We are a precision turning and milling shop, and sell robot parts from a catalogue to university labs and small robot builders. They ask for a robot joint actuator: motor, position sensor and servo driver in one can, to drive the joints of small robot limbs.

1. We expect to sell 3,000 a year.
2. Output: 2.5 N m continuously at 120 rpm, and 7 N m in short bursts.
3. Supply: 24 V DC. The robot fuses and switches it, and takes back braking energy.
4. Room: at most 60 mm across and 50 mm long, without plugs. Mass: at most 310 g.
5. The output face must bear 250 N across the axis, or 100 N pushing into the can.
6. The output turns endlessly, and can be turned by hand with the power off. It need not hold a load then.
7. Free play at the output: at most 20 arcmin.
8. The joint must know its angle at power-up. The robot parks it within 15 degrees of a known pose.
9. It must fit our customers' links, whose screws reach 4 mm in:
   - fixed front face: three M2.5 threads on a 47.5 mm circle;
   - output face: three M2.5 threads on a 27 mm circle, three 2 mm H7 dowel holes on a 24 mm circle, 60 degrees from the threads, and a 15 mm H7 centring recess;
   - rear face: four M2.5 threads on a 47 mm circle, for a light cable guard only.
10. It takes an XT30 power plug, a four-way JST GH plug for CAN at 1 Mbit/s and a three-way one for set-up, all pulled by hand from outside.
11. It works in clean, dry air from -20 to 50 °C, bolted to a metal link that sheds heat at 3 K/W.
12. The driver must be exchangeable without opening anything that is greased.
13. We will not buy casting or moulding tools for this product. One person does the final assembly with hand tools and an arbor press.

---

**Seven newton metres in a 53 mm can**

Rated output is 2.5 N m × 12.6 rad/s = 31 W, which is modest. The 7 N m burst sets the size of the motor and teeth.

I first try a motor with no gears. A stator 40 mm across and 8 mm long gives about 0.7 N m in a burst. At the room limit I could fit one 47 mm across and 30 mm long, for 0.7 × (47/40)² × (30/8) = 3.6 N m. That is half of what is asked, so a reduction is needed. Strain-wave sets of this size start at about 30:1 and resist being turned by hand. I choose 10:1, which leaves the motor 0.7 N m at peak and 0.25 N m at 1,200 rpm.

One planetary stage can do this: sun 12, planets 48 and fixed ring 108 teeth give 1 + 108/12 = 10. Two stages would allow easier tooth counts, but another row of planets with its carrier plate takes 7.4 mm, and 45 mm becomes 52 mm.

Module 0.4 puts the planets at 0.4 × (12 + 48)/2 = 12 mm from the axis. That is the link's 24 mm dowel circle, so planet pins and link dowels can share three axes. Module 0.5 makes the ring about 55 mm across its tooth roots, and with the same walls the can passes 60 mm. Module 0.3 raises the tooth force by a third on a smaller tooth.

At peak each pin carries 7,000/(3 × 12) = 194 N, and each mesh half of that, 97 N. Between sun and planet the contact pressure is about 1,200 MPa on 4 mm of face, so both are case-hardened 16MnCr5. Planet and ring curve the same way, which brings their contact down to about 400 MPa, and the ring can stay as tempered 42CrMo4. A sun of 12 teeth would be undercut, so it is shifted by +0.4, and planets and ring by -0.4.

Each planet runs on a 4 × 11 × 4 ball bearing with a static rating of 350 N, against 194 N.

**The motor**

At the 60 mm limit, an outer rotor has its air gap at about 47 mm. An inner rotor with the same 10 mm depth of stator has it at 37 mm, and (37/47)² = 0.62 of the torque. I take the outer rotor: 28 magnets in a 46 mm back iron, round 24 slots, with a 0.3 mm gap.

Nesting the gears inside the stator would save length. Even a 47 mm stator has a bore of only 27 mm, which allows a module near 0.22 and puts 177 N on each sun tooth. The gear stage therefore stands in front of the motor.

The winding gives 74 rpm/V, or 0.129 N m/A, at 2.2 ohm. Rated load needs 1.9 A: 16.2 V of back-EMF and 4.2 V of drop, or 5.8 V with the winding at 120 °C, under 24 V. Peak needs 5.4 A and 12 V of drop when cold, so 7 N m is there only up to about 90 rpm.

**What centres what**

A housing that centres everything is the usual way. Here its wall is 1.2 mm thick and has windows for the sockets, so I don't want bearings to depend on it. The ring gear becomes the gear case instead. Its front bore seats the main bearing, the ends of its teeth are that bearing's shoulder, and its rear bore sits on the bulkhead's pilot. The front ring centres on the same bearing. Three M2 × 18 screws clamp the stack, and a 2 mm dowel takes the torque: 7,000/23.6 = 297 N, or 94 MPa in shear. The housing slides over afterwards, held by three radial screws.

The output flange turns in a 35 × 44 × 5 bearing. A side load of 250 N acts 6.5 mm in front of its middle and would tilt a single narrow bearing. A second one, 12 × 18 × 4, sits 12.2 mm behind on the planet cage. The main bearing then sees 250 × 18.7/12.2 = 383 N and the rear one 133 N. Both rings of the main bearing slide on and are clamped over chosen shims, so neither is pressed.

The rotor runs on two 6 × 10 × 3 bearings in the stator's hub. Their 6 mm bore lets the 5.92 mm sun pass, so the rotor goes in from behind in one piece. A 4 × 8 × 3 bearing in the flange steadies the sun's far end.

**Material and making**

At 3,000 a year without casting tools, the structure is turned and milled: 7075 for front ring, flange and cage, which hold the link's threads or the planet pins, and 6061 for housing, cover, bulkhead and rotor bell. The 69,000 stator sheets a year justify a stamping die. The ring's 108 teeth are broached, so both its bores are wider than the tooth roots. The lead guard is cut by laser and bent.

**Heat, and leads past a spinning rotor**

At 1.7 A rms in each lead, copper loss at rated load is 3 × 1.7² × 1.1 = 9.5 W cold. With a hot winding, iron, gears and driver I estimate 16 W in all. It leaves through the aluminium bulkhead, the ring gear and the front ring into the link. The driver's ground plane has its own pad onto the rear cover.

The driver board lies behind the motor, where a chip on the axis reads a magnet on the rotor across 1.35 mm. Three phase leads and two thermistor leads have to get there past the rotor. They run in a groove in the bulkhead, then down behind a steel guard, with 1.1 to 1.2 mm between guard and housing for leads of 0.9 mm. They end in a latching plug on the board's rear. No cable crosses the joint.

The two signal sockets stand on tabs of the board in close windows. Their seated plugs stand 2 mm out of the can, where fingers reach the latches.

**Putting it together**

The bulkhead gets the rotor's bearings, stator, leads and guard, then the rotor from behind. With the motor upright, the ring gear goes on its pilot, the carrier is lowered over the sun, and the front ring closes the stack. The ring times the planets before they meet the sun. The housing slides on from behind.

The leads have no slack that could reach the rotor. The board is therefore held at 45 degrees while it is plugged in, then swung down like a lid. Service goes the same way: cover off, board screws out, tilt, unplug.

**Against the list**

1. Volume: the processes suit 3,000 a year; not costed.
2. Torque and speed: 120 rpm at 2.5 N m takes 22 of the 24 V when hot, before gear and driver losses, so it is to be tested. So is holding it at 50 °C; I estimate 80 °C at the can and 120 °C in the winding, if the can sheds 6 W itself. That share has to be worked out: with all 16 W in the link, the can reaches 50 + 16 × 3 = 98 °C, and the winding passes the 130 °C at which the drive folds back. If the can sheds too little, the housing needs cooling fins, for which the 60 mm limit leaves 3.5 mm all round. At 7 N m, if the planets share it evenly, their bearings and the dowel are within their limits; whether the motor gives that torque, and for how long, is to be tested.
3. Supply: met at 24 V. The nominal draw is 46 W; hot, 31 + 16 = 47 W.
4. Room: met, 53 × 45 mm against 60 × 50 mm. Mass: I aimed at 262 g, and the pieces add up to about 279 g. That is inside 310 g, to be weighed.
5. Face loads: to be tested, with 383 N and 133 N to be confirmed against the bearing supplier's ratings, and so is the 100 N push, which the main bearing takes alone.
6. Endless turning: met. Turning by hand: expected at 10:1, with the effort to be tested.
7. Free play: the teeth give 0.05 mm at 12 mm, or 14 arcmin, and bearings bring it to about 17. To be tested.
8. Start-up angle: met. The reading repeats every 36 degrees of output, so a pose within 18 degrees is enough.
9. Link patterns: circles and threads met, for screws that reach 4 mm. Front threads are 4.5 mm deep, output threads 5 mm and rear threads 5.7 mm. The dowel holes are only 2.4 mm deep and the recess 2 mm, so I have to ask the buyer how far the links' dowels and spigots reach in. Planet pins of 12 mm would make the holes 4.4 mm deep.
10. Plugs: met on size and reach; CAN at 1 Mbit/s is to be tested.
11. Air: the open power slot and the 0.2 mm gap round the flange suit clean, dry air only. Running at -20 °C is to be tested.
12. Driver exchange: met, though the board must be tilted before it is unplugged, and the new one's encoder calibrated.
13. Tools and assembly: no casting or moulding tools, met. Screws, snap rings, glue and small press fits suit hand tools and an arbor press; whether one person manages alone is to be tried. Assembly time is not costed.

Some weak spots stay open. On a link that sheds less heat, the drive folds its current back. The motor plug's contacts are rated 5.5 A, against about 5.1 A rms at peak; their heating in a hot can has to be measured, and a larger plug fitted if it is too much.

The can gets too hot to touch, so a worn limb needs a guard or a lower limit. At 80 °C it can also burn a hand that pulls a plug on any other robot. Two yellow hot-surface labels, stuck on last, therefore stand on the housing, one on each side of the set-up socket, so that every plug has one beside it. The manual, still to be written, must say to let the can cool before a plug is pulled. The hazard remains: either the buyer agrees to that wait, or the current limit must come down.

design.py (build123d, millimetres) builds the pieces and their assembly, and ends with product, the parts list, where each made piece names the folder of its shop programs. Its other words: bodies: what moves as one, the first standing still; joins: how the copies of a body hold; joints: a tree, each at 0 in the pose drawn; flexible: thin and springy; couples: gears, screws, belts and cables; cables: drawn only; order: each copy with the way it comes from, and how far; show: about six seconds of the product at work; stands: false if it is held, hung or bolted down; mounted: what a wall, door or bench holds; planet: wheels on a carrier; part_of: the larger machine; in_place: wound, tied or threaded where it sits; yearly: how many are made in a year; spec: the ratings, loads, sizes and flows of such a product; turn: leaves its place by turning; drives: what moves each axis; tools: tool points with their payload; tolerances: datums, sizes and fits that matter, by piece. Part 1 of 2:

FILE: design.py
"""Planetary joint actuator, 53 x 45 mm: outer-rotor motor, 10:1 gear stage, encoder and CAN driver in one can."""
import math

from build123d import *

# Turned pieces are built along z: the rear face is z = 0 and the output flange looks toward +z.

# ---- Outside
BODY_D = 53
LENGTH = 45
RING_FACE = 44
FRONT_SEAM = 41
REAR_SEAM = 5
RIM_BREAK = 0.5
LEAD_IN = 0.3
EDGE = 0.15
GEAR_PLAY, HOUSING_PLAY = 0.05, 0.1  # the housing rides on the ring gear, and clears front ring, bulkhead and cover
GLUE_PLAY = 0.04
ROLL = 5
OUTPUT_TURN = -17

# ---- Threads and screw seats
M2, M2_PITCH, M2_CLEAR = 2, 0.4, 2.2
M25, M25_PITCH, M25_CLEAR = 2.5, 0.45, 2.7
FLAT_HEAD_D, FLAT_HEAD_H = 3.7, 1.2  # ISO 7046 M2
FACE_SEAT_D, FACE_SEAT_DEPTH = 4.1, 0.85
COUNTERSINK_D = M2 + 2 * FLAT_HEAD_H  # the head lies flush
COVER_SEAT_D = 4.6  # the heads lie under the rear mounting face
FACE_SCREW_L, RADIAL_SCREW_L, COVER_SCREW_L, BOARD_SCREW_L, GUARD_SCREW_L, CAGE_SCREW_L = 18, 4, 10, 4, 3, 10

# ---- Front mounting face: three M2.5 on a 47.5 circle
BOLT_R = 47.5 / 2
MOUNT_ANGLE, FACE_SCREW_ANGLE, RADIAL_SCREW_ANGLE = 90, 30, 60
RADIAL_SCREW_Z = 37.5
RADIAL_CLEAR = 2.6
# The dowel stands on the floor of a wide hole in the bulkhead; a radial slot in the front ring takes its torque, so it fights no pilot
DOWEL_D, DOWEL_L, DOWEL_R, DOWEL_ANGLE, DOWEL_Z = 2, 14, 23.6, 240, 27.5
DOWEL_SLIP_D, DOWEL_DRILL, DOWEL_SLOT_L, DOWEL_SLOT_TOP = 2.02, 1.9, 2.3, 41.8
THREAD_MOUTH_D, M2_MOUTH_D, LINK_MOUTH_D, PIN_MOUTH_D = 2.8, 2.4, 2.3, 4.5

# ---- Output face: three M2.5 on a 27 circle and three 2 H7 dowel holes on a 24 circle, round a 15 H7 centring recess
FLANGE_D, FLANGE_GAP, FLANGE_BREAK = 37, 0.2, 0.4
OUTPUT_R, OUTPUT_ANGLE = 27 / 2, 60
RECESS_D, RECESS_Z, RECESS_LOW_Z = 15, 43, 42.5
LINK_DOWEL_D = 2  # the link's dowels carry the torque; the planet pins close these holes, and are pressed out through them

# ---- Bearings: bore, outside, width, inner ring's shoulder, outer ring's shoulder
MAIN_BEARING = (35, 44, 5, 37.7, 41.4)  # 6707
CAGE_BEARING = (12, 18, 4, 13.8, 16.4)  # 6701
PLANET_BEARING = (4, 11, 4, 6.4, 9.5)  # 694
ROTOR_BEARING = (6, 10, 3, 7, 8.8)  # MR106; the sun passes through its bore
CENTRE_BEARING = (4, 8, 3, 5.4, 6.9)  # MR84
CAGE_BEARING_Z, FRONT_BEARING_Z, REAR_BEARING_Z = 24.3, 19.7, 15.5
CENTRE_Z = 38.5
SEAT_PLAY, BOND_PLAY = 0.01, 0.02  # of a ring that slides on, and of one in retaining compound
# Both rings of the main bearing slide on and are clamped, each over a shim that is chosen for 0.01 to 0.03 of nip
WARM_PLAY = 0.02  # what the aluminium journal gains on its ring by 70 C
MAIN_SEAT, MAIN_JOURNAL = MAIN_BEARING[1] + SEAT_PLAY, MAIN_BEARING[0] - WARM_PLAY
SHIM_T, OUTER_SHIM_BORE = 0.2, 41.5
SEAT_CORNER = 0.2  # the turned radius beside each shim
OUTER_SHIM_D, INNER_SHIM_BORE = MAIN_BEARING[1] - 2 * SEAT_CORNER, MAIN_BEARING[0] + 2 * SEAT_CORNER
CAGE_SEAT, CAGE_JOURNAL = CAGE_BEARING[1] + SEAT_PLAY, CAGE_BEARING[0] - BOND_PLAY
ROTOR_SEAT, REAR_SEAT, ROTOR_JOURNAL = ROTOR_BEARING[1] + SEAT_PLAY, ROTOR_BEARING[1] + BOND_PLAY, ROTOR_BEARING[0] - SEAT_PLAY
CENTRE_SEAT, CENTRE_JOURNAL = CENTRE_BEARING[1] + BOND_PLAY, CENTRE_BEARING[0] - SEAT_PLAY
PLANET_GRIP = 0.01  # takes 0.011 at most of the bearing's 0.013 to 0.020 of clearance
PLANET_SEAT = PLANET_BEARING[1] - PLANET_GRIP
RELIEF = 0.3  # keeps a shoulder off the other ring

# ---- Gear stage: 1 + 108 / 12 = 10
MODULE, PRESSURE_ANGLE, SHIFT = 0.4, 20, 0.4
SUN_TEETH, PLANET_TEETH, RING_TEETH, PLANETS = 12, 48, 108, 3
RATIO = 1 + RING_TEETH / SUN_TEETH
THINNING = 0.025  # off each tooth: 0.05 of backlash in each mesh, 0.07 of radial room, 17 arcmin at the output with the bearings' play
ORBIT_R = MODULE * (SUN_TEETH + PLANET_TEETH) / 2
SUN_TIP_R = MODULE * (SUN_TEETH / 2 + 1 + SHIFT)
PLANET_TIP_R = MODULE * (PLANET_TEETH / 2 + 1 - SHIFT)
SUN_ROOT_R, PLANET_ROOT_R = SUN_TIP_R - 2.25 * MODULE, PLANET_TIP_R - 2.25 * MODULE
RING_TIP_R, RING_ROOT_R = 21.15, MODULE * (RING_TEETH / 2 + 1.25 - SHIFT)
GEAR_Z, GEAR_TOP = 31.2, 36
CASE_Z, CASE_TOP = 30, 39.5  # the ring gear runs on past its teeth: in front it seats the main bearing, behind the bulkhead's pilot
SUN_TOP, RING_LEAD = 35.6, 0.2  # the ring times the planets before they meet the sun
PLANET_Z, PLANET_W = 31.45, PLANET_BEARING[2]
PIN_D, PIN_L, PIN_END = PLANET_BEARING[0], 14, (0.17, 0.63)  # ISO 8734, with its 15 degree ends
PIN_SEAT_D, PIN_SLIP_D, PIN_DRILL, PIN_UNREAMED = 3.985, 4.02, 3.9, 0.5  # 0.003 to 0.019 tight in the flange, free in the cage
WASHER_D, WASHER_T = 8, 0.5  # DIN 988; they bear on the inner rings only

# ---- Planet cage
CAGE_D, CAGE_Z, CAGE_FLOOR = 37.6, 28.6, 30.9
CAGE_BORE, CAGE_MOUTH = 6.5, 0.8  # steers the carrier down over the sun before any teeth meet
PLANET_ROOM_R, POST_INNER_R = 10.4, 10
CAGE_SCREW_Z, CAGE_COUNTERBORE_D = 30, 5

# ---- Housing
LAP_BORE = 51  # 1 mm of wall over the spigots leaves metal round the mounting threads
GEAR_BORE, REAR_BORE = 50.6, 39
LEDGE_Z, LEDGE_TOP = 5.7, 10.5
SLOT_TURN, SLOT_W, SLOT_TOP, POWER_ANGLE = 11, 10.4, 11, 90  # passes an XT30 plug, 10.2 x 5.2
SIGNAL_PORTS = ((180, 3), (270, 4))  # angle and ways of the serial and the CAN socket
PORT_GAP, PORT_TOP = 0.8, 10.3  # each of these sockets fills its window
FINGER_R, SCALLOP_DEPTH, SCALLOP_TOP = 10, 0.4, 16  # leads a fingertip onto the plug's latch
BAY_W, BAY_REACH, BAY_CORNER = 16, GEAR_BORE / 2, 3.2  # flush with the bore, so the motor's leads meet no edge past their guard
LABEL_SIDE, LABEL_T, LABEL_Z, LABEL_ANGLES = 20, 0.1, 17, (135, 225)  # every plug has a hot-surface label beside it

# ---- Rear cover: four M2.5 on a 47 circle
COVER_FLOOR, COVER_ROOM_R, SEAM_GAP = 1.2, 24.7, 0.1
REAR_R, REAR_MOUNT_ANGLE, COVER_SCREW_ANGLE = 47 / 2, 58, 46
COVER_KEY = 2  # one screw stands out of step, so that the cover goes on one way only
LUG_R, LUG_W, LUG_CORNER, COVER_CORNER = 21, 9.8, 2.4, 2.2
PAD_AT, PAD_W, PAD_L, PAD_CORNER, PAD_T, PAD_Z = (-9, -3.5), 8, 13, 2.2, 1.5, 3.4  # the pad is squeezed by 0.4
PAD_PLAY, PLATFORM_RIM, PLATFORM_TOP = 0.1, 0.9, 3.7

# ---- Bulkhead with the stator hub
WEB_Z, WEB_TOP, CAGE_ROOM_D, BOSS_D = 26.4, 28.1, 40, 23
PILOT_D, PILOT_TOP, SPOT_FACE_D = MAIN_SEAT - WARM_PLAY, 31.1, 3
CAGE_BEARING_FLOAT = 0.2
CLIP_T, CLIP_D, CLIP_BORE, CLIP_GAP, CLIP_GROOVE_W = 0.8, 10.6, 8.6, 1.5, 0.9  # SB 10
WAVE_BORE, WAVE_D, WAVE_T, WAVE_FREE, WAVES = 8, 9.8, 0.12, 1.1, 3  # preloads both rotor bearings; pressed flat, it stops the rotor short of the power socket
GROOVE_W, GROOVE_DEPTH, GROOVE_START = 5, 1.1, 17

# ---- Motor: 24 slots, 28 poles, wound AabBCcaABbcC twice round, in star: 74 rpm/V, 2.2 ohm
SLOTS, POLES = 24, 28
STATOR_D, STATOR_BORE, STATOR_FLAT = 40, 20, 9.5
SHEETS, SHEET_T, STATOR_Z = 23, 0.35, 15
STACK = SHEETS * SHEET_T
YOKE_R, SHOE_R, TOOTH_W, SLOT_MOUTH, SLOT_CORNER = 13, 19.2, 1.6, 1.4, 0.3
COAT_T, COAT_INNER_R = 0.1, 12  # epoxy in the slots and on both ends of the stack; bore, seat and pole faces are masked
COIL_INNER_R, COIL_OUTER_R, COIL_GAP, COIL_END = 13.2, 18.9, 0.2, (0.9, 1.6)
AIR_GAP, MAGNET_T, MAGNET_W, MAGNET_L = 0.3, 1.5, 3.8, 8
ROTOR_D, IRON_BORE, IRON_TOP = 46, 43.64, 23.5
BELL_Z, BELL_FLOOR, BELL_RIM_D, CROWN_H, CROWN_GAP = 11.4, 12.6, 41, 0.6, 4
BELL_HUB_D, BELL_NOSE_D, BELL_HUB_Z = 9, 8, 7.8
SPOKES, WINDOW_D, WINDOW_R = 6, 10, 13
SHAFT_Z, SHAFT_END_D, SHAFT_STEP_Z, KNURL_Z, KNURL_OVER = 10.5, 5, 14.5, 11.4, 0.02
COLLAR_D, NECK_D = 7, 4  # the bell is pressed up to the collar, away from the motor and its bearings
JOURNAL_TOP = 25.5  # the journal enters the rear bearing 2 mm before the magnets reach the stack
SHAFT_CLIP_T, SHAFT_CLIP_D, SHAFT_GROOVE_D, SHAFT_GROOVE_W = 0.7, 7.1, 5.7, 0.9  # SW 6
CENTRE_HOLE_D = 2.1
SENSE_D, SENSE_H, SENSE_SEAT_D = 6, 2.5, 6.05

# ---- Lead guard
GUARD_T, GUARD_BEND, GUARD_X, GUARD_W, GUARD_END_Z = 0.5, 1.9, 23.6, 8, 10.9
FOOT_R, FOOT_W, FOOT_ANGLE, TIP_ROOM_D = 22.4, 4.4, 28, 3

# ---- Driver board
BOARD_R, BOARD_T, BOARD_GAP = 24.3, 1.2, 0.4
BOARD_Z = LEDGE_Z - BOARD_T
BOARD_SCREW_R, BOARD_SCREW_ANGLE = 21.6, 30
XT30_PIN_Y, XT30_PITCH, XT30_LUG_Y, XT30_LUG_PITCH, XT30_HOLE, XT30_LUG_HOLE = 11.3, 5, 21.3, 11, 1.9, 1
SIGNAL_PITCH, SIGNAL_SOCKET_R = 1.25, 22.9  # a seated JST GH plug stands 2 mm out of the can, with its latch
TAB_REACH, TAB_RIM, TAB_GAP, BOARD_CORNER = 26, 0.55, 0.2, 0.5
NOTCH_X, NOTCH_W = 21.8, 11.4  # the motor's leads pass the board's edge here
NOTCH_TIP_X, BOARD_TILT = math.sqrt(BOARD_R ** 2 - (NOTCH_W / 2) ** 2), 45  # the board stands tilted on the notch's tips while the motor is plugged in
MOTOR_SOCKET_AT, MOTOR_WAYS, MOTOR_PITCH = (14.8, -0.8), 6, 2  # on the board's rear, under the cover
MOTOR_SOCKET_W, MOTOR_SOCKET_H, MOTOR_SOCKET_X, MOTOR_ROOM_W, MOTOR_WALL = 15.95, 2, (-3.4, 4.2), 14.4, 0.25
PLUG_X, PLUG_PLAY, PLUG_KEY = (-1.3, 4.8), 0.05, 0.4
LATCH_T, LATCH_GAP, BARB_X, BARB = 0.6, 0.6, (2.2, 3.2), 0.4
PHASE_LEAD_D, SENSOR_LEAD_D, LANE_PITCH = 0.9, 0.8, 0.87

LOW = (Align.CENTER, Align.CENTER, Align.MIN)
HIGH = (Align.CENTER, Align.CENTER, Align.MAX)
FLIP = Rot(180, 0, 0)


def polar(radius, angle):
    return radius * math.cos(math.radians(angle)), radius * math.sin(math.radians(angle))


def circle_of(radius, count, start=0):
    return [polar(radius, start + 360 * k / count) for k in range(count)]


def broken(corners):
    """The (r, z) points of a turned outline; a corner given as (r, z, c) is chamfered by c."""
    points = []
    for k, (r, z, *chamfered) in enumerate(corners):
        if not chamfered:
            points.append((r, z))
            continue
        for other in (corners[k - 1], corners[(k + 1) % len(corners)]):
            share = chamfered[0] / math.dist((r, z), other[:2])
            points.append((r + (other[0] - r) * share, z + (other[1] - z) * share))
    return points


def turned(outline):
    """The half section of a turned piece, to revolve about z."""
    with BuildSketch(Plane.XZ) as section:
        with BuildLine():
            Polyline(*outline, close=True)
        make_face()
    return section.sketch


def radial_plane(angle, radius):
    """At a radial screw, looking outward."""
    return Plane((*polar(radius, angle), RADIAL_SCREW_Z), x_dir=(0, 0, 1), z_dir=(*polar(1, angle), 0))


def flank(teeth, shift, thinning, inner, outer, count=5):
    """(radius, half angle of the tooth) up an involute flank."""
    alpha, pitch_r = math.radians(PRESSURE_ANGLE), MODULE * teeth / 2
    base_r = pitch_r * math.cos(alpha)
    at_base = (MODULE * (math.pi / 2 + 2 * shift * math.tan(alpha)) - thinning) / (2 * pitch_r) + math.tan(alpha) - alpha
    first, last = (math.sqrt(max(r / base_r, 1) ** 2 - 1) for r in (inner, outer))
    rolls = [first + (last - first) * k / (count - 1) for k in range(count)]
    return [(base_r * math.hypot(1, t), math.degrees(at_base - t + math.atan(t))) for t in rolls]


def tooth_gap(side, floor_r):
    """One gap about +x; side is its flank as (radius, half angle), from the floor to the mouth."""
    with BuildSketch() as gap:
        with BuildLine():
            for sign in (1, -1):
                Spline(*[polar(r, sign * half) for r, half in side])
            for (r, half), middle in ((side[0], floor_r), (side[-1], side[-1][0])):
                ThreePointArc(polar(r, half), (middle, 0), polar(r, -half))
        make_face()
    return gap.sketch


# ---------------------------------------------------------------- the can
HOUSING_OUTLINE = broken([
    (BODY_D / 2, REAR_SEAM, EDGE), (BODY_D / 2, FRONT_SEAM, EDGE), (LAP_BORE / 2, FRONT_SEAM, LEAD_IN),
    (LAP_BORE / 2, CASE_TOP - 0.1), (GEAR_BORE / 2, CASE_TOP - 0.5), (GEAR_BORE / 2, LEDGE_TOP), (REAR_BORE / 2, LEDGE_TOP, LEAD_IN),
    (REAR_BORE / 2, LEDGE_Z, LEAD_IN), (LAP_BORE / 2, LEDGE_Z), (LAP_BORE / 2, REAR_SEAM, EDGE)])
BOARD_SCREWS = circle_of(BOARD_SCREW_R, 4, BOARD_SCREW_ANGLE)
COVER_SCREWS = [polar(REAR_R, COVER_SCREW_ANGLE + COVER_KEY), *circle_of(REAR_R, 4, COVER_SCREW_ANGLE)[1:]]
RADIAL_ANGLES = [RADIAL_SCREW_ANGLE + 120 * k for k in range(3)]
SCALLOP_AT = BODY_D / 2 - SCALLOP_DEPTH + FINGER_R


def signal_width(ways):
    return SIGNAL_PITCH * ways + 3.25


# Angle, width, and where each socket's window begins in the cover and ends in the housing
PORTS = [(POWER_ANGLE, SLOT_W, REAR_SEAM - SEAM_GAP, SLOT_TOP), *[(a, signal_width(ways) + 2 * PORT_GAP, BOARD_Z - TAB_GAP, PORT_TOP) for a, ways in SIGNAL_PORTS]]


def bays():
    """Room for the sockets and the motor leads, between the four ledges that carry board and cover."""
    with BuildSketch() as cross:
        Rectangle(BODY_D, BAY_W)
        Rectangle(BAY_W, BODY_D)
        Circle(BAY_REACH, mode=Mode.INTERSECT)
        fillet(cross.vertices().filter_by(lambda v: math.hypot(v.X, v.Y) > REAR_BORE / 2), BAY_CORNER)
    return cross.sketch


def make_housing():
    with BuildPart() as housing:
        revolve(turned(HOUSING_OUTLINE), Axis.Z)
        extrude(bays(), amount=LEDGE_TOP, dir=(0, 0, 1), mode=Mode.SUBTRACT)
        for angle, width, _, top in PORTS:
            with Locations(Rot(0, 0, angle) * Pos(BODY_D / 2, 0)):
                Box(BAY_W, width, top, align=LOW, mode=Mode.SUBTRACT)
        with Locations(*[polar(SCALLOP_AT, angle) for angle, _ in SIGNAL_PORTS]):
            Cylinder(FINGER_R, SCALLOP_TOP, align=LOW, mode=Mode.SUBTRACT)
        with Locations(*[Pos(x, y, LEDGE_Z) * FLIP for x, y in BOARD_SCREWS + COVER_SCREWS]):
            CounterSinkHole(M2 / 2, M2_MOUTH_D / 2, depth=SLOT_TOP - LEDGE_Z, counter_sink_angle=90)
        with Locations(*[radial_plane(a - SLOT_TURN, BODY_D / 2 - COUNTERSINK_D / 2) for a in RADIAL_ANGLES]):
            Cone(0, COUNTERSINK_D, COUNTERSINK_D, align=LOW, mode=Mode.SUBTRACT)
            Cylinder(RADIAL_CLEAR / 2, COUNTERSINK_D, align=LOW, mode=Mode.SUBTRACT)
    return housing.part


def make_hot_label():
    """Bent round the housing about +x; its printed sign is drawn cut out, so that the black housing shows it."""
    inner, half = (BODY_D + GLUE_PLAY) / 2, LABEL_SIDE / 2
    wave = [(0.6 * math.sin(math.pi * k / 4), 4.5 + 0.7 * k) for k in range(9)]
    with BuildPart() as label:
        with BuildSketch(Plane.YZ) as sign:
            Polygon((-half, 0), (half, 0), (0, half * math.sqrt(3)), align=None)
            fillet(sign.vertices(), 1)
            with Locations((0, 3)):
                Rectangle(9, 1, mode=Mode.SUBTRACT)
            with GridLocations(2.6, 1, 3, 1):
                Polygon(*[(x + 0.45, y) for x, y in wave], *[(x - 0.45, y) for x, y in wave[::-1]], align=None, mode=Mode.SUBTRACT)
        extrude(amount=BODY_D, dir=(1, 0, 0))
        Cylinder(inner + LABEL_T, 2 * LABEL_SIDE, mode=Mode.INTERSECT)
        Cylinder(inner, 2 * LABEL_SIDE, mode=Mode.SUBTRACT)
    return label.part


MAIN_Z = GEAR_TOP
MAIN_TOP = MAIN_Z + MAIN_BEARING[2]
SHIM_TOP = MAIN_TOP + SHIM_T
LAP_D = LAP_BORE - HOUSING_PLAY
FRONT_RING_OUTLINE = broken([
    (FLANGE_D / 2 + FLANGE_GAP, RING_FACE, EDGE), (BODY_D / 2, RING_FACE, RIM_BREAK), (BODY_D / 2, FRONT_SEAM, EDGE),
    (LAP_D / 2, FRONT_SEAM), (LAP_D / 2, CASE_TOP, EDGE),
    (MAIN_SEAT / 2, CASE_TOP, LEAD_IN), (MAIN_SEAT / 2, SHIM_TOP), (MAIN_BEARING[4] / 2, SHIM_TOP),
    (MAIN_BEARING[4] / 2, SHIM_TOP + RELIEF), (FLANGE_D / 2 + FLANGE_GAP, SHIM_TOP + RELIEF, LEAD_IN)])
FACE_SCREWS = circle_of(BOLT_R, 3, FACE_SCREW_ANGLE)
MOUNT_HOLES = circle_of(BOLT_R, 3, MOUNT_ANGLE)
DOWEL_AT = polar(DOWEL_R, DOWEL_ANGLE)


def dowel_slot():
    with BuildSketch() as slot:
        with Locations(DOWEL_AT):
            SlotOverall(DOWEL_SLOT_L, DOWEL_SLIP_D, rotation=DOWEL_ANGLE)
    return slot.sketch


def make_front_ring():
    """Centred on the main bearing's outer ring, which it clamps down in the ring gear."""
    with BuildPart() as ring:
        revolve(turned(FRONT_RING_OUTLINE), Axis.Z)
        with Locations(*[(x, y, RING_FACE - FACE_SEAT_DEPTH) for x, y in FACE_SCREWS]):
            CounterSinkHole(M2_CLEAR / 2, FACE_SEAT_D / 2, counter_sink_angle=90)
        with Locations(*[(x, y, RING_FACE) for x, y in MOUNT_HOLES]):  # the ring gear closes these 4.5 mm down
            CounterSinkHole(M25 / 2, THREAD_MOUTH_D / 2, counter_sink_angle=90)
        extrude(Pos(0, 0, CASE_TOP) * dowel_slot(), amount=DOWEL_SLOT_TOP - CASE_TOP, dir=(0, 0, 1), mode=Mode.SUBTRACT)
    return ring.part


COVER_OUTLINE = broken([
    (0, 0), (BODY_D / 2, 0, RIM_BREAK), (BODY_D / 2, REAR_SEAM - SEAM_GAP, EDGE), (LAP_D / 2, REAR_SEAM - SEAM_GAP),
    (LAP_D / 2, LEDGE_Z, LEAD_IN), (0, LEDGE_Z)])
REAR_MOUNTS = circle_of(REAR_R, 4, REAR_MOUNT_ANGLE)


def scalloped(radius, gap, corner):
    """A disc that clears the cover's four lugs by gap, with rounded corners beside them."""
    with BuildSketch() as disc:
        Circle(radius - corner)
        with PolarLocations(LUG_R + LUG_W / 2, 4, (REAR_MOUNT_ANGLE + COVER_SCREW_ANGLE) / 2):
            RectangleRounded(LUG_W + 2 * (gap + corner), LUG_W + 2 * (gap + corner), LUG_CORNER + gap + corner, mode=Mode.SUBTRACT)
        offset(amount=corner)
    return disc.sketch


def cover_room():
    return scalloped(COVER_ROOM_R, 0, COVER_CORNER)


def pad_outline(more=0):
    with BuildSketch() as outline:
        with Locations(PAD_AT):
            RectangleRounded(PAD_W + 2 * more, PAD_L + 2 * more, PAD_CORNER + more)
    return outline.sketch


def make_rear_cover():
    with BuildPart() as cover:
        revolve(turned(COVER_OUTLINE), Axis.Z)
        extrude(Pos(0, 0, COVER_FLOOR) * cover_room(), amount=LEDGE_Z, dir=(0, 0, 1), mode=Mode.SUBTRACT)
        extrude(pad_outline(PLATFORM_RIM), amount=PLATFORM_TOP, dir=(0, 0, 1))  # takes the heat of the board's ground plane
        extrude(Pos(0, 0, PAD_Z) * pad_outline(PAD_PLAY), amount=PAD_T, dir=(0, 0, 1), mode=Mode.SUBTRACT)
        with Locations(*[Pos(x, y) * FLIP for x, y in COVER_SCREWS]):
            CounterSinkHole(M2_CLEAR / 2, COVER_SEAT_D / 2, counter_sink_angle=90)
        for angle, width, bottom, _ in PORTS:  # let the power plug and the board's tabs past the spigot
            with Locations(Rot(0, 0, angle) * Pos(BODY_D / 2, 0, bottom)):
                Box(width, width, LEDGE_Z, align=LOW, mode=Mode.SUBTRACT)
        with Locations(*[Pos(x, y) * FLIP for x, y in REAR_MOUNTS]):
            CounterSinkHole(M25 / 2, THREAD_MOUTH_D / 2, counter_sink_angle=90)
    return cover.part


# ---------------------------------------------------------------- the gear stage
FLANGE_OUTLINE = broken([
    (RECESS_D / 2, LENGTH, RIM_BREAK), (FLANGE_D / 2, LENGTH, FLANGE_BREAK), (FLANGE_D / 2, SHIM_TOP, EDGE),
    (MAIN_JOURNAL / 2, SHIM_TOP), (MAIN_JOURNAL / 2, GEAR_TOP, LEAD_IN), (CENTRE_BEARING[4] / 2, GEAR_TOP, LEAD_IN),
    (CENTRE_BEARING[4] / 2, CENTRE_Z), (CENTRE_SEAT / 2, CENTRE_Z), (CENTRE_SEAT / 2, RECESS_LOW_Z, LEAD_IN),
    (RECESS_D / 2, RECESS_Z)])
PINS = circle_of(ORBIT_R, PLANETS)
OUTPUT_HOLES = circle_of(OUTPUT_R, PLANETS, OUTPUT_ANGLE)
PIN_TOP = CAGE_Z + PIN_L


def make_output_flange():
    with BuildPart() as flange:
        revolve(turned(FLANGE_OUTLINE), Axis.Z)
        with Locations(*[(x, y, LENGTH) for x, y in OUTPUT_HOLES]):  # the cage screws close these from behind
            CounterSinkHole(M25 / 2, THREAD_MOUTH_D / 2, counter_sink_angle=90)
        with Locations(*[(x, y, LENGTH) for x, y in PINS]):
            CounterSinkHole(LINK_DOWEL_D / 2, LINK_MOUTH_D / 2, counter_sink_angle=90)
        with Locations(*[Pos(x, y, GEAR_TOP) * FLIP for x, y in PINS]):
            CounterSinkHole(PIN_SEAT_D / 2, PIN_MOUTH_D / 2, depth=PIN_TOP - PIN_UNREAMED - GEAR_TOP, counter_sink_angle=90)
            Hole(PIN_DRILL / 2, depth=PIN_TOP - GEAR_TOP)  # the pin is pressed down onto this flat floor
    return flange.part


CAGE_BEARING_TOP = CAGE_BEARING_Z + CAGE_BEARING[2]
CAGE_END_Z = CAGE_BEARING_Z
CAGE_OUTLINE = broken([
    (CAGE_BORE / 2, GEAR_TOP), (CAGE_D / 2, GEAR_TOP, EDGE), (CAGE_D / 2, CAGE_Z, LEAD_IN), (CAGE_BEARING[3] / 2, CAGE_Z),
    (CAGE_BEARING[3] / 2, CAGE_BEARING_TOP), (CAGE_JOURNAL / 2, CAGE_BEARING_TOP), (CAGE_JOURNAL / 2, CAGE_END_Z, LEAD_IN),
    (CAGE_BORE / 2, CAGE_END_Z, CAGE_MOUTH)])


def make_planet_cage():
    """Rear carrier plate; the tips of its three posts clamp the main bearing's inner ring on the flange."""
    with BuildPart() as cage:
        revolve(turned(CAGE_OUTLINE), Axis.Z)
        with BuildSketch(Plane.XY.offset(CAGE_FLOOR)):
            Circle(POST_INNER_R)
            with Locations(*PINS):
                Circle(PLANET_ROOM_R)
        extrude(amount=GEAR_TOP - CAGE_FLOOR, mode=Mode.SUBTRACT)
        with Locations(*[(x, y, CAGE_FLOOR) for x, y in PINS]):
            CounterSinkHole(PIN_SLIP_D / 2, PIN_MOUTH_D / 2, counter_sink_angle=90)
        with Locations(*[Pos(x, y, CAGE_Z) * FLIP for x, y in OUTPUT_HOLES]):
            CounterBoreHole(M25_CLEAR / 2, CAGE_COUNTERBORE_D / 2, CAGE_SCREW_Z - CAGE_Z)
    return cage.part


PLANET_OUTLINE = broken([(PLANET_SEAT / 2, 0, LEAD_IN), (PLANET_TIP_R, 0, LEAD_IN), (PLANET_TIP_R, PLANET_W, LEAD_IN), (PLANET_SEAT / 2, PLANET_W, LEAD_IN)])


def tooth_gaps(teeth, shift, root_r, tip_r):
    """What the hob takes out of a turned blank; a tooth stays on +x."""
    rise = flank(teeth, shift, THINNING, root_r + 0.4 * MODULE, tip_r + MODULE / 20)
    gap = tooth_gap([(r, 180 / teeth - half) for r, half in rise], root_r)
    with BuildSketch() as gaps:
        with PolarLocations(0, teeth, 180 / teeth):
            add(gap)
    return gaps.sketch


def make_planet_gear():
    with BuildPart() as planet:
        revolve(turned(PLANET_OUTLINE), Axis.Z)
        extrude(tooth_gaps(PLANET_TEETH, -SHIFT, PLANET_ROOT_R, PLANET_TIP_R), amount=PLANET_W, dir=(0, 0, 1), mode=Mode.SUBTRACT)
    return planet.part


RING_GEAR_D = GEAR_BORE - GEAR_PLAY
RING_GEAR_OUTLINE = broken([
    (MAIN_SEAT / 2, CASE_Z, LEAD_IN), (RING_GEAR_D / 2, CASE_Z, LEAD_IN), (RING_GEAR_D / 2, CASE_TOP, EDGE), (MAIN_SEAT / 2, CASE_TOP, LEAD_IN),
    (MAIN_SEAT / 2, GEAR_TOP), (RING_TIP_R, GEAR_TOP, RING_LEAD), (RING_TIP_R, GEAR_Z), (MAIN_SEAT / 2, GEAR_Z)])
RING_GAP_ANGLE = 180 / RING_TEETH  # a tooth, not a gap, lies under each hole


def make_ring_gear():
    """The gear case: it centres carrier and motor on its own teeth, whose turned ends are the main bearing's shoulder."""
    with BuildPart() as gear:
        revolve(turned(RING_GEAR_OUTLINE), Axis.Z)
        with Locations(*FACE_SCREWS):
            Hole(M2_CLEAR / 2, depth=LENGTH)
        with Locations((*DOWEL_AT, CASE_TOP)):
            CounterSinkHole(DOWEL_SLIP_D / 2, M2_MOUTH_D / 2, counter_sink_angle=90)
        with Locations(*[radial_plane(a, RING_GEAR_D / 2) for a in RADIAL_ANGLES]):
            CounterSinkHole(M2 / 2, M2_MOUTH_D / 2, depth=RADIAL_SCREW_L, counter_sink_angle=90)
        gap = tooth_gap(flank(RING_TEETH, -SHIFT, -THINNING, RING_TIP_R - MODULE / 20, RING_ROOT_R)[::-1], RING_ROOT_R)
        with BuildSketch(Plane.XY.offset(GEAR_Z)):
            with PolarLocations(0, RING_TEETH, RING_GAP_ANGLE):
                add(gap)
        extrude(amount=GEAR_TOP - GEAR_Z, dir=(0, 0, 1), mode=Mode.SUBTRACT)
    return gear.part


FRONT_BEARING_TOP = FRONT_BEARING_Z + ROTOR_BEARING[2]
SHAFT_GROOVES = (REAR_BEARING_Z, FRONT_BEARING_TOP + SHAFT_CLIP_T - SHAFT_GROOVE_W)  # the grinding wheel's relief, and the snap ring's groove
SHAFT_TOP = CENTRE_Z + CENTRE_BEARING[2]
CENTRE_HOLE_DEPTH = CENTRE_HOLE_D / 2 / math.tan(math.radians(30))
KNURL_D, START_D = SHAFT_END_D + KNURL_OVER, SHAFT_END_D - KNURL_OVER  # the plain end starts the bell square
SHAFT_OUTLINE = broken([
    (0, SHAFT_Z), (START_D / 2, SHAFT_Z, LEAD_IN), (START_D / 2, KNURL_Z - 0.1), (KNURL_D / 2, KNURL_Z), (KNURL_D / 2, SHAFT_STEP_Z),
    (COLLAR_D / 2, SHAFT_STEP_Z), (COLLAR_D / 2, REAR_BEARING_Z), (ROTOR_JOURNAL / 2, REAR_BEARING_Z), (ROTOR_JOURNAL / 2, JOURNAL_TOP, LEAD_IN),
    (NECK_D / 2, JOURNAL_TOP), (NECK_D / 2, GEAR_Z),  # the neck is the hob's run-out
    (SUN_TIP_R, GEAR_Z), (SUN_TIP_R, SUN_TOP, LEAD_IN), (CENTRE_JOURNAL / 2, SUN_TOP),
    (CENTRE_JOURNAL / 2, SHAFT_TOP, LEAD_IN), (CENTRE_HOLE_D / 2, SHAFT_TOP), (0, SHAFT_TOP - CENTRE_HOLE_DEPTH)])


def make_sun_shaft():
    with BuildPart() as shaft:
        revolve(turned(SHAFT_OUTLINE), Axis.Z)
        gaps = tooth_gaps(SUN_TEETH, SHIFT, SUN_ROOT_R, SUN_TIP_R)
        extrude(Pos(0, 0, GEAR_Z) * gaps, amount=SUN_TOP - GEAR_Z, dir=(0, 0, 1), mode=Mode.SUBTRACT)
        for z in SHAFT_GROOVES:
            with BuildSketch(Plane.XY.offset(z)):
                Circle(COLLAR_D)
                Circle(SHAFT_GROOVE_D / 2, mode=Mode.SUBTRACT)
            extrude(amount=SHAFT_GROOVE_W, mode=Mode.SUBTRACT)
    return shaft.part


# ---------------------------------------------------------------- the motor
STATOR_TOP = STATOR_Z + STACK
HUB_D = STATOR_BORE - GLUE_PLAY
HUB_FLAT = STATOR_FLAT - GLUE_PLAY
CLIP_Z = REAR_BEARING_Z + ROTOR_BEARING[2]
CLIP_TOP = CLIP_Z + CLIP_T
CLIP_GROOVE_Z = CLIP_TOP - CLIP_GROOVE_W
POCKET_Z = CAGE_BEARING_Z - CAGE_BEARING_FLOAT
BULKHEAD_D = GEAR_BORE - HOUSING_PLAY
BULKHEAD_OUTLINE = broken([
    (REAR_SEAT / 2, STATOR_Z, LEAD_IN), (HUB_D / 2, STATOR_Z, RIM_BREAK), (HUB_D / 2, STATOR_TOP), (BOSS_D / 2, STATOR_TOP, EDGE),
    (BOSS_D / 2, WEB_Z), (BULKHEAD_D / 2, WEB_Z, LEAD_IN), (BULKHEAD_D / 2, CASE_Z, EDGE), (PILOT_D / 2, CASE_Z),
    (PILOT_D / 2, PILOT_TOP, EDGE), (CAGE_ROOM_D / 2, PILOT_TOP, LEAD_IN),
    (CAGE_ROOM_D / 2, WEB_TOP), (CAGE_SEAT / 2, WEB_TOP, LEAD_IN), (CAGE_SEAT / 2, POCKET_Z), (CAGE_BEARING[4] / 2, POCKET_Z),
    (CAGE_BEARING[4] / 2, POCKET_Z - RELIEF), (ROTOR_SEAT / 2, POCKET_Z - RELIEF, LEAD_IN), (ROTOR_SEAT / 2, CLIP_TOP), (REAR_SEAT / 2, CLIP_Z)])
GUARD_HOLES = [polar(FOOT_R, side * FOOT_ANGLE) for side in (1, -1)]
GUARD_SCREWS = [polar(FOOT_R, SLOT_TURN + side * FOOT_ANGLE) for side in (1, -1)]


def make_bulkhead():
    with BuildPart() as bulkhead:
        revolve(turned(BULKHEAD_OUTLINE), Axis.Z)
        with Locations((0, 0, CLIP_GROOVE_Z)):
            Cylinder(CLIP_D / 2, CLIP_GROOVE_W, align=LOW, mode=Mode.SUBTRACT)
        with Locations(Rot(0, 0, SLOT_TURN) * Pos(HUB_FLAT, 0, STATOR_TOP)):  # clocks the stator to the lead groove
            Box(STATOR_BORE, STATOR_BORE, STACK, align=(Align.MIN, Align.CENTER, Align.MAX), mode=Mode.SUBTRACT)
        with BuildSketch(Plane.XY.offset(WEB_Z).rotated((0, 0, SLOT_TURN))):
            SlotCenterPoint((BODY_D / 2, 0), (GROOVE_START, 0), GROOVE_W)
        extrude(amount=GROOVE_DEPTH, mode=Mode.SUBTRACT)
        with Locations(*[(x, y, CASE_Z) for x, y in GUARD_SCREWS]):
            Cylinder(SPOT_FACE_D / 2, PILOT_TOP - CASE_Z, align=LOW, mode=Mode.SUBTRACT)
        with Locations(*[(x, y, CASE_Z) for x, y in FACE_SCREWS + GUARD_SCREWS]):
            CounterSinkHole(M2 / 2, M2_MOUTH_D / 2, counter_sink_angle=90)
        with Locations((*DOWEL_AT, CASE_Z)):
            CounterSinkHole(M2_CLEAR / 2, M2_MOUTH_D / 2, depth=CASE_Z - DOWEL_Z, counter_sink_angle=90)
    return bulkhead.part


def slot_corners():
    """One stator slot about +x, from its mouth round to its mouth: (x, y, corner radius)."""
    half = 180 / SLOTS
    side = [(*polar(r, half - math.degrees(math.asin(TOOTH_W / 2 / r))), SLOT_CORNER) for r in (SHOE_R, YOKE_R)]
    upper = [(STATOR_D / 2 + 0.6, SLOT_MOUTH / 2, SLOT_CORNER), (SHOE_R + 0.2, SLOT_MOUTH / 2, SLOT_CORNER), *side]
    return upper + [(x, -y, r) for x, y, r in upper[::-1]]


def stator_outline():
    with BuildSketch() as slot:
        Polygon(*[c[:2] for c in slot_corners()], align=None)
        fillet(slot.vertices(), SLOT_CORNER)
    with BuildSketch() as bore:
        Circle(STATOR_BORE / 2)
        with Locations((STATOR_FLAT, 0)):
            Rectangle(STATOR_BORE, STATOR_BORE, align=(Align.MIN, Align.CENTER), mode=Mode.SUBTRACT)
    with BuildSketch() as outline:
        Circle(STATOR_D / 2)
        add(bore.sketch, mode=Mode.SUBTRACT)
        with PolarLocations(0, SLOTS, 180 / SLOTS):
            add(slot.sketch, mode=Mode.SUBTRACT)
    return outline.sketch


def make_stator_lamination():
    with BuildPart() as lamination:
        extrude(stator_outline(), amount=SHEET_T, dir=(0, 0, 1))
    return lamination.part


def make_stator_insulation():
    """Epoxy fused onto the bonded stack, between the steel and every turn of wire."""
    with BuildPart() as coat:
        with BuildSketch(Plane.XY.offset(-COAT_T)):
            add(stator_outline())
            offset(amount=COAT_T)
            Circle(STATOR_D / 2 - COAT_T, mode=Mode.INTERSECT)
            Circle(COAT_INNER_R, mode=Mode.SUBTRACT)
        extrude(amount=STACK + 2 * COAT_T)
        extrude(stator_outline(), amount=STACK, dir=(0, 0, 1), mode=Mode.SUBTRACT)
    return coat.part


def make_stator_coil():
    # 32 turns on one coated tooth, drawn as one solid
    with BuildPart() as coil:
        for r, end in zip((COIL_INNER_R, COIL_OUTER_R), COIL_END):
            width = 2 * r * math.tan(math.pi / SLOTS) - COIL_GAP
            with BuildSketch(Plane.YZ.offset(r)):
                RectangleRounded(width, STACK + 2 * end, 0.8 * end)
        loft(ruled=True)
        Box(STATOR_D, TOOTH_W + 2 * COAT_T, STACK + 2 * COAT_T, mode=Mode.SUBTRACT)
    return coil.part


SPIGOT_D = IRON_BORE - GLUE_PLAY
CROWN_TOP = STATOR_Z + CROWN_H
SENSE_TOP = BELL_HUB_Z + SENSE_H
BELL_OUTLINE = broken([
    (SENSE_SEAT_D / 2, BELL_HUB_Z, LEAD_IN), (BELL_HUB_D / 2, BELL_HUB_Z, LEAD_IN), (BELL_HUB_D / 2, BELL_Z), (ROTOR_D / 2, BELL_Z, LEAD_IN),
    (ROTOR_D / 2, BELL_FLOOR), (SPIGOT_D / 2, BELL_FLOOR), (SPIGOT_D / 2, CROWN_TOP, LEAD_IN), (BELL_RIM_D / 2, CROWN_TOP),
    (BELL_RIM_D / 2, SHAFT_STEP_Z), (SHAFT_END_D / 2, SHAFT_STEP_Z, LEAD_IN), (SHAFT_END_D / 2, SENSE_TOP), (SENSE_SEAT_D / 2, SENSE_TOP)])
WINDOWS = circle_of(WINDOW_R, SPOKES)


def make_rotor_bell():
    with BuildPart() as bell:
        revolve(turned(BELL_OUTLINE), Axis.Z)
        with BuildSketch(Plane.XY.offset(BELL_FLOOR)):
            Circle(BELL_RIM_D / 2)
            Circle(BELL_NOSE_D / 2, mode=Mode.SUBTRACT)
        extrude(amount=CROWN_TOP - BELL_FLOOR, mode=Mode.SUBTRACT)
        with Locations(*WINDOWS):
            Hole(WINDOW_D / 2, depth=LENGTH)
        with BuildSketch(Plane.XY.offset(STATOR_Z)):  # the crown spaces the magnets
            with PolarLocations(BELL_RIM_D / 2, POLES):
                Rectangle(CROWN_GAP, CROWN_GAP)
        extrude(amount=CROWN_H, mode=Mode.SUBTRACT)
    return bell.part


IRON_OUTLINE = broken([(IRON_BORE / 2, BELL_FLOOR, LEAD_IN), (ROTOR_D / 2, BELL_FLOOR, EDGE), (ROTOR_D / 2, IRON_TOP, EDGE), (IRON_BORE / 2, IRON_TOP, EDGE)])


def make_rotor_back_iron():
    with BuildPart() as iron:
        revolve(turned(IRON_OUTLINE), Axis.Z)
    return iron.part


def make_rotor_magnet():
    with BuildPart() as magnet:
        with BuildSketch():
            Circle(STATOR_D / 2 + AIR_GAP + MAGNET_T)
            Circle(STATOR_D / 2 + AIR_GAP, mode=Mode.SUBTRACT)
            Rectangle(ROTOR_D, MAGNET_W, align=(Align.MIN, Align.CENTER), mode=Mode.INTERSECT)
        extrude(amount=MAGNET_L)
    return magnet.part


GUARD_Z = WEB_Z - GUARD_T
GUARD_BEND_X, GUARD_BEND_Z = GUARD_X - GUARD_BEND, GUARD_Z - GUARD_BEND


def guard_foot():
    x, y = polar(BOLT_R, FACE_SCREW_ANGLE - SLOT_TURN)  # the bend's relief also clears a face screw's tip
    with BuildSketch() as foot:
        SlotArc(Edge.make_three_point_arc(GUARD_HOLES[0], (FOOT_R, 0), GUARD_HOLES[1]), FOOT_W)
        with Locations((GUARD_BEND_X, 0)):
            Rectangle(FOOT_R, 2 * y, align=(Align.MIN, Align.CENTER), mode=Mode.SUBTRACT)
        with Locations((x, y), (x, -y)):
            Circle(TIP_ROOM_D / 2, mode=Mode.SUBTRACT)
        with Locations(*GUARD_HOLES):
            Circle(M2_CLEAR / 2, mode=Mode.SUBTRACT)
    return foot.sketch


def make_lead_guard():
    """Keeps the motor's leads in their groove, and off the turning rotor."""
    with BuildPart() as guard:
        extrude(Pos(0, 0, GUARD_Z) * guard_foot(), amount=GUARD_T, dir=(0, 0, 1))
        with BuildSketch(Plane.XZ):
            with Locations((GUARD_BEND_X, GUARD_BEND_Z)):
                Circle(GUARD_BEND + GUARD_T)
                Circle(GUARD_BEND, mode=Mode.SUBTRACT)
                Rectangle(FOOT_W, FOOT_W, align=Align.MIN, mode=Mode.INTERSECT)
            with Locations((GUARD_X, GUARD_END_Z)):
                Rectangle(GUARD_T, GUARD_BEND_Z - GUARD_END_Z, align=Align.MIN)
        extrude(amount=GUARD_W / 2, both=True)
    return guard.part


# ---------------------------------------------------------------- the driver
XT30_PINS = [(s * XT30_PITCH / 2, XT30_PIN_Y) for s in (1, -1)]
XT30_LUGS = [(s * XT30_LUG_PITCH / 2, XT30_LUG_Y) for s in (1, -1)]


def board_outline():
    """A tab carries each signal socket out into its window."""
    with BuildSketch() as outline:
        add(scalloped(BOARD_R, BOARD_GAP, 1))
        corners = list(outline.vertices())
        for angle, ways in SIGNAL_PORTS:
            Rectangle(TAB_REACH, signal_width(ways) + 2 * TAB_RIM, rotation=angle, align=(Align.MIN, Align.CENTER))
        with Locations((NOTCH_X, 0)):
            Rectangle(NOTCH_W, NOTCH_W, align=(Align.MIN, Align.CENTER), mode=Mode.SUBTRACT)
        fillet([v for v in outline.vertices() if min(v.distance_to(c) for c in corners) > 1e-4], BOARD_CORNER)
    return outline.sketch


def make_driver_board():
    with BuildPart() as board:
        extrude(board_outline(), amount=BOARD_T, dir=(0, 0, 1))
        for places, d in ((BOARD_SCREWS, M2_CLEAR), (XT30_PINS, XT30_HOLE), (XT30_LUGS, XT30_LUG_HOLE)):
            with Locations(*places):
                Hole(d / 2)
    return board.part


def make_thermal_pad():
    with BuildPart() as pad:
        extrude(pad_outline(), amount=PAD_T, dir=(0, 0, 1))
    return pad.part


def make_power_socket():
    """XT30PW-M, standing on z = 0 with its mouth toward +y."""
    width, length, height, pin_d, mouth = 9.9, 9, 5, 1.7, XT30_PIN_Y + 13.1
    with BuildPart() as socket:
        with BuildSketch(Plane.XZ.offset(-mouth)):
            with Locations((0, height / 2)):
                RectangleRounded(width, height, 0.6)
        extrude(amount=length)
        with BuildSketch(Plane.XZ.offset(-mouth)) as opening:
            with Locations((0, height / 2)):
                Rectangle(width - 1.2, height - 1.2)
            chamfer(opening.vertices().group_by(Axis.X)[0], 1)  # keyed
        extrude(amount=6.5, mode=Mode.SUBTRACT)
        with BuildSketch(Plane.XZ.offset(-XT30_PIN_Y + pin_d / 2 + 0.2)):
            with Locations(*[(x, height / 2) for x, _ in XT30_PINS]):
                Circle(1)
        extrude(amount=-13)
        with Locations(*[(x, y, height / 2) for x, y in XT30_PINS]):
            Cylinder(pin_d / 2, height / 2 + BOARD_T + 1, align=HIGH)
        with Locations(*XT30_LUGS):
            Box(1.4, 2, 2, align=LOW)
            Cylinder(0.4, BOARD_T + 1, align=HIGH)
    return socket.part


def make_signal_socket(ways):
    """JST GH side-entry header, 1.25 mm pitch, with its mouth toward +x."""
    width, length, height, mouth = signal_width(ways), 4.05, 4.25, SIGNAL_SOCKET_R + 2.45
    with BuildPart() as socket:
        with Locations((mouth, 0)):
            Box(length, width, height, align=(Align.MAX, Align.CENTER, Align.MIN))
        with Locations((mouth, 0, 0.6)):
            Box(length - 1, width - 1.8, 2.4, align=(Align.MAX, Align.CENTER, Align.MIN), mode=Mode.SUBTRACT)
            Box(length - 1, width - 4, 3.1, align=(Align.MAX, Align.CENTER, Align.MIN), mode=Mode.SUBTRACT)
        with Locations((mouth - length / 2, 0, 1.7)):
            with GridLocations(1, SIGNAL_PITCH, 1, ways):
                Box(length - 1.4, 0.2, 0.7)
    return socket.part


def way_y(way):
    """Where a contact of the motor socket lies across the board."""
    return MOTOR_SOCKET_AT[1] + MOTOR_PITCH * ((MOTOR_WAYS - 1) / 2 - way)


def plug_section(play):
    """Across the motor plug or its room; a corner cut off one side keys it."""
    with BuildSketch() as section:
        with Locations((0, MOTOR_SOCKET_H / 2)):
            Rectangle(MOTOR_ROOM_W - 2 * play, MOTOR_SOCKET_H - 2 * (MOTOR_WALL + play))
        chamfer(section.vertices().group_by(Axis.Y)[-1].sort_by(Axis.X)[-1], PLUG_KEY)
    return section.sketch


def make_motor_socket():
    """Molex Pico-Lock 2.0 header, standing on z = 0 with its mouth toward +x."""
    back, mouth = MOTOR_SOCKET_X
    with BuildPart() as socket:
        with Locations((back, 0)):
            Box(mouth - back, MOTOR_SOCKET_W, MOTOR_SOCKET_H, align=(Align.MIN, Align.CENTER, Align.MIN))
        extrude(Plane.YZ.offset(PLUG_X[0]) * plug_section(0), amount=mouth - PLUG_X[0], dir=(1, 0, 0), mode=Mode.SUBTRACT)
        with Locations((BARB_X[0], 0, MOTOR_WALL)):  # windows for the latches
            Box(BARB_X[1] - BARB_X[0] + PLUG_PLAY, MOTOR_SOCKET_W, MOTOR_SOCKET_H - 2 * MOTOR_WALL, align=(Align.MIN, Align.CENTER, Align.MIN), mode=Mode.SUBTRACT)
    return socket.part


def make_motor_plug():
    """Its plug, as seated, with a latch at each side that two fingers squeeze."""
    (nose, tail), side = PLUG_X, MOTOR_ROOM_W / 2 - PLUG_PLAY
    with BuildPart() as plug:
        extrude(Plane.YZ.offset(nose) * plug_section(PLUG_PLAY), amount=tail - nose, dir=(1, 0, 0))
        with Locations(*[(nose + LATCH_T, s * (side - LATCH_T - LATCH_GAP / 2)) for s in (1, -1)]):
            Box(tail - nose, LATCH_GAP, MOTOR_SOCKET_H, align=(Align.MIN, Align.CENTER, Align.MIN), mode=Mode.SUBTRACT)
        with BuildSketch(Plane.XY.offset(MOTOR_WALL + PLUG_PLAY)):
            Polygon((BARB_X[0], side), (BARB_X[1], side), (BARB_X[1], side + BARB), align=None)
            mirror(about=Plane.XZ)
        extrude(amount=MOTOR_SOCKET_H - 2 * (MOTOR_WALL + PLUG_PLAY) - PLUG_KEY, dir=(0, 0, 1))
        with BuildSketch(Plane.YZ.offset(tail)):
            with Locations((0, MOTOR_SOCKET_H / 2)):
                with GridLocations(MOTOR_PITCH, 1, MOTOR_WAYS, 1):
                    Rectangle(PHASE_LEAD_D + 0.1, PHASE_LEAD_D + 0.1)
        extrude(amount=-1, mode=Mode.SUBTRACT)
    return plug.part


def make_encoder_chip():
    with BuildPart() as chip:
        Box(3, 3, 0.75, align=LOW)
    return chip.part


THERMISTOR = (2.4, 1.4, 0.9)


def make_thermistor():
    with BuildPart() as bead:
        Box(*THERMISTOR, align=LOW)
        fillet(bead.edges().filter_by(Axis.Z), 0.5)
    return bead.part


# ---------------------------------------------------------------- standard parts
RACE_START, RACE_DEPTH, RACE_PLAY = 0.8, 0.2, 0.03


def mirrored(half, width):
    return turned(broken(half + [(r, width - z, *c) for r, z, *c in half[::-1]]))


def make_inner_ring(size):
    bore, _, width, shoulder, _ = size
    half = [(bore / 2, 0, EDGE), (shoulder / 2, 0), (shoulder / 2, RACE_START - RACE_PLAY), (shoulder / 2 - RACE_DEPTH, RACE_START - RACE_PLAY)]
    with BuildPart() as ring:
        revolve(mirrored(half, width), Axis.Z)
    return ring.part


def make_outer_ring(size):
    # Balls and shields are drawn as part of the ring
    _, outside, width, inner, shoulder = size
    lip, race, sunk = inner / 2 + 0.2, inner / 2 - RACE_DEPTH + RACE_PLAY, EDGE
    half = [(race, RACE_START), (lip, RACE_START), (lip, sunk), (shoulder / 2, sunk), (shoulder / 2, 0), (outside / 2, 0, EDGE)]
    with BuildPart() as ring:
        revolve(mirrored(half, width), Axis.Z)
    return ring.part


def make_ring(bore, outside, width):
    """A washer or shim."""
    with BuildPart() as ring:
        Cylinder(outside / 2, width, align=LOW)
        Hole(bore / 2)
    return ring.part


def make_snap_ring(bore, outside, width):
    with BuildPart() as ring:
        add(make_ring(bore, outside, width))
        Box(outside, CLIP_GAP, width, align=(Align.MIN, Align.CENTER, Align.MIN), mode=Mode.SUBTRACT)
    return ring.part

def make_wave_washer():
    """One turn of flat wire with a gap, at its free height, about z = 0."""
    with BuildPart() as washer:
        for angle in range(10, 360, 10):
            height = (WAVE_FREE - WAVE_T) / 2 * math.sin(math.radians(WAVES * angle))
            with BuildSketch(Plane.XZ.rotated((0, 0, angle))):
                with Locations(((WAVE_BORE + WAVE_D) / 4, height)):
                    Rectangle((WAVE_D - WAVE_BORE) / 2, WAVE_T)
        loft()
    return washer.part


def make_planet_pin():
    taper, end = PIN_END
    outline = [(0, 0), (PIN_D / 2 - taper, 0), (PIN_D / 2, end), (PIN_D / 2, PIN_L - end), (PIN_D / 2 - taper, PIN_L), (0, PIN_L)]
    with BuildPart() as pin:
        revolve(turned(outline), Axis.Z)
    return pin.part


def make_rod(d, length, chamfered):
    """A dowel pin or a disc magnet."""
    with BuildPart() as rod:
        Cylinder(d / 2, length, align=LOW)
        chamfer(rod.edges().filter_by(GeomType.CIRCLE), chamfered)
    return rod.part


FLAT_HEAD_EDGE = (COUNTERSINK_D - FLAT_HEAD_D) / 2


def cross_recess(span, depth):
    with BuildPart() as recess:
        for turn in (0, 90):
            with BuildSketch(Plane.XZ.rotated((0, 0, turn))):
                Polygon((-span / 2, 0), (-0.3, -depth), (0.3, -depth), (span / 2, 0), align=None)
            extrude(amount=0.25, both=True)
        Cone(0.3, span / 3.4, depth, align=HIGH)
    return recess.part


def make_flat_screw(length):
    """ISO 7046 M2; its top face is z = 0."""
    outline = [(0, 0), (FLAT_HEAD_D / 2, 0), (FLAT_HEAD_D / 2, -FLAT_HEAD_EDGE), (M2 / 2, -FLAT_HEAD_H), (M2 / 2, -length, 0.25), (0, -length)]
    with BuildPart() as screw:
        revolve(turned(broken(outline)), Axis.Z)
        add(cross_recess(2.4, 1.1), mode=Mode.SUBTRACT)
    return screw.part


def make_pan_screw(length):
    """ISO 7045 M2."""
    head_d, head_h = 4, 1.6
    outline = [(0, head_h), (head_d / 2, head_h, 0.8), (head_d / 2, 0), (M2 / 2, 0), (M2 / 2, -length, 0.25), (0, -length)]
    with BuildPart() as screw:
        revolve(turned(broken(outline)), Axis.Z)
        with Locations((0, 0, head_h)):
            add(cross_recess(2.1, 1.1), mode=Mode.SUBTRACT)
    return screw.part


def make_cage_screw():
    """ISO 7380 M2.5."""
    head_d, head_h = 4.7, 1.4
    outline = [(0, head_h), (1, head_h), (head_d / 2 - 0.2, 0.55), (head_d / 2, 0.2), (head_d / 2, 0), (M25 / 2, 0), (M25 / 2, -CAGE_SCREW_L, 0.3), (0, -CAGE_SCREW_L)]
    with BuildPart() as screw:
        revolve(turned(broken(outline)), Axis.Z)
        with BuildSketch(Plane.XY.offset(head_h)):
            RegularPolygon(0.75, 6, major_radius=False)
        extrude(amount=-0.9, mode=Mode.SUBTRACT)
    return screw.part


# ---------------------------------------------------------------- where everything lies
AXIS = Location((0, RING_FACE, BODY_D / 2), (90, 0, 0))
FRONT = AXIS * Rot(0, 0, ROLL)
REAR = FRONT * Rot(0, 0, SLOT_TURN)
CARRIER = FRONT * Rot(0, 0, OUTPUT_TURN)
ROLLED = OUTPUT_TURN - RING_GAP_ANGLE  # since each planet last stood square in a gap of the ring
ROTOR = FRONT * Rot(0, 0, RING_GAP_ANGLE + 180 / SUN_TEETH + RATIO * ROLLED)
PLANET_PLACES = [CARRIER * Pos(x, y, PLANET_Z) * Rot(0, 0, -ROLLED * RING_TEETH / PLANET_TEETH) for x, y in PINS]
MOTOR_PORT = REAR * Pos(*MOTOR_SOCKET_AT, BOARD_Z) * FLIP
FACE_SCREW_Z = RING_FACE - FACE_SEAT_DEPTH + (COUNTERSINK_D - FACE_SEAT_D) / 2
COVER_SCREW_Z = (COVER_SEAT_D - COUNTERSINK_D) / 2
RECESS_TURNS = (-10, 40, -12)
COIL_SLOPE = math.degrees(math.atan2(COIL_END[1] - COIL_END[0], COIL_OUTER_R - COIL_INNER_R))
COIL_PITCH = 360 / SLOTS
SENSED_R = COIL_INNER_R + THERMISTOR[0] / 2


def coil_top(radius):
    return STATOR_TOP + COIL_END[0] + (radius - COIL_INNER_R) * math.tan(math.radians(COIL_SLOPE))


if __name__ == "__main__":
    lamination, coil, magnet, planet = make_stator_lamination(), make_stator_coil(), make_rotor_magnet(), make_planet_gear()
    washer, pin, hot_label = make_ring(PIN_D + 0.05, WASHER_D, WASHER_T), make_planet_pin(), make_hot_label()
    planet_inner, planet_outer = make_inner_ring(PLANET_BEARING), make_outer_ring(PLANET_BEARING)
    rotor_inner, rotor_outer = make_inner_ring(ROTOR_BEARING), make_outer_ring(ROTOR_BEARING)
    face_screw, radial_screw, cover_screw = (make_flat_screw(n) for n in (FACE_SCREW_L, RADIAL_SCREW_L, COVER_SCREW_L))
    board_screw, guard_screw, cage_screw = make_pan_screw(BOARD_SCREW_L), make_pan_screw(GUARD_SCREW_L), make_cage_screw()
    assembly = Compound(children=[
        REAR * make_housing(),  # Housing-1
        *[REAR * Rot(0, 0, a) * Pos(0, 0, LABEL_Z) * hot_label for a in LABEL_ANGLES],  # Hot-surface label
        FRONT * make_front_ring(),  # Front ring-1
        REAR * make_rear_cover(),  # Rear cover-1
        FRONT * make_ring_gear(),  # Ring gear-1
        FRONT * make_bulkhead(),  # Bulkhead-1
        FRONT * Pos(*DOWEL_AT, DOWEL_Z) * make_rod(DOWEL_D, DOWEL_L, 0.2),  # Ring gear dowel-1
        CARRIER * make_output_flange(),  # Output flange-1
        CARRIER * make_planet_cage(),  # Planet cage-1
        *[CARRIER * Pos(x, y, CAGE_Z) * pin for x, y in PINS],  # Planet pin
        *[CARRIER * Pos(x, y, z) * washer for z in (GEAR_TOP - WASHER_T, CAGE_FLOOR) for x, y in PINS],  # Thrust washer
        *[place * planet for place in PLANET_PLACES],  # Planet gear
        *[place * planet_outer for place in PLANET_PLACES],  # Planet bearing outer ring
        *[CARRIER * Pos(x, y, PLANET_Z) * planet_inner for x, y in PINS],  # Planet bearing inner ring
        ROTOR * make_sun_shaft(),  # Sun shaft-1
        ROTOR * make_rotor_bell(),  # Rotor bell-1
        ROTOR * make_rotor_back_iron(),  # Rotor back iron-1
        *[ROTOR * Rot(0, 0, 360 * k / POLES) * Pos(0, 0, STATOR_Z) * magnet for k in range(POLES)],  # Rotor magnet
        ROTOR * Pos(0, 0, FRONT_BEARING_TOP) * make_snap_ring(SHAFT_GROOVE_D, SHAFT_CLIP_D, SHAFT_CLIP_T),  # Shaft snap ring-1
        ROTOR * Pos(0, 0, BELL_HUB_Z) * make_rod(SENSE_D, SENSE_H, 0.2),  # Encoder magnet-1
        *[REAR * Pos(0, 0, STATOR_Z + k * SHEET_T) * lamination for k in range(SHEETS)],  # Stator lamination
        REAR * Pos(0, 0, STATOR_Z) * make_stator_insulation(),  # Stator insulation-1
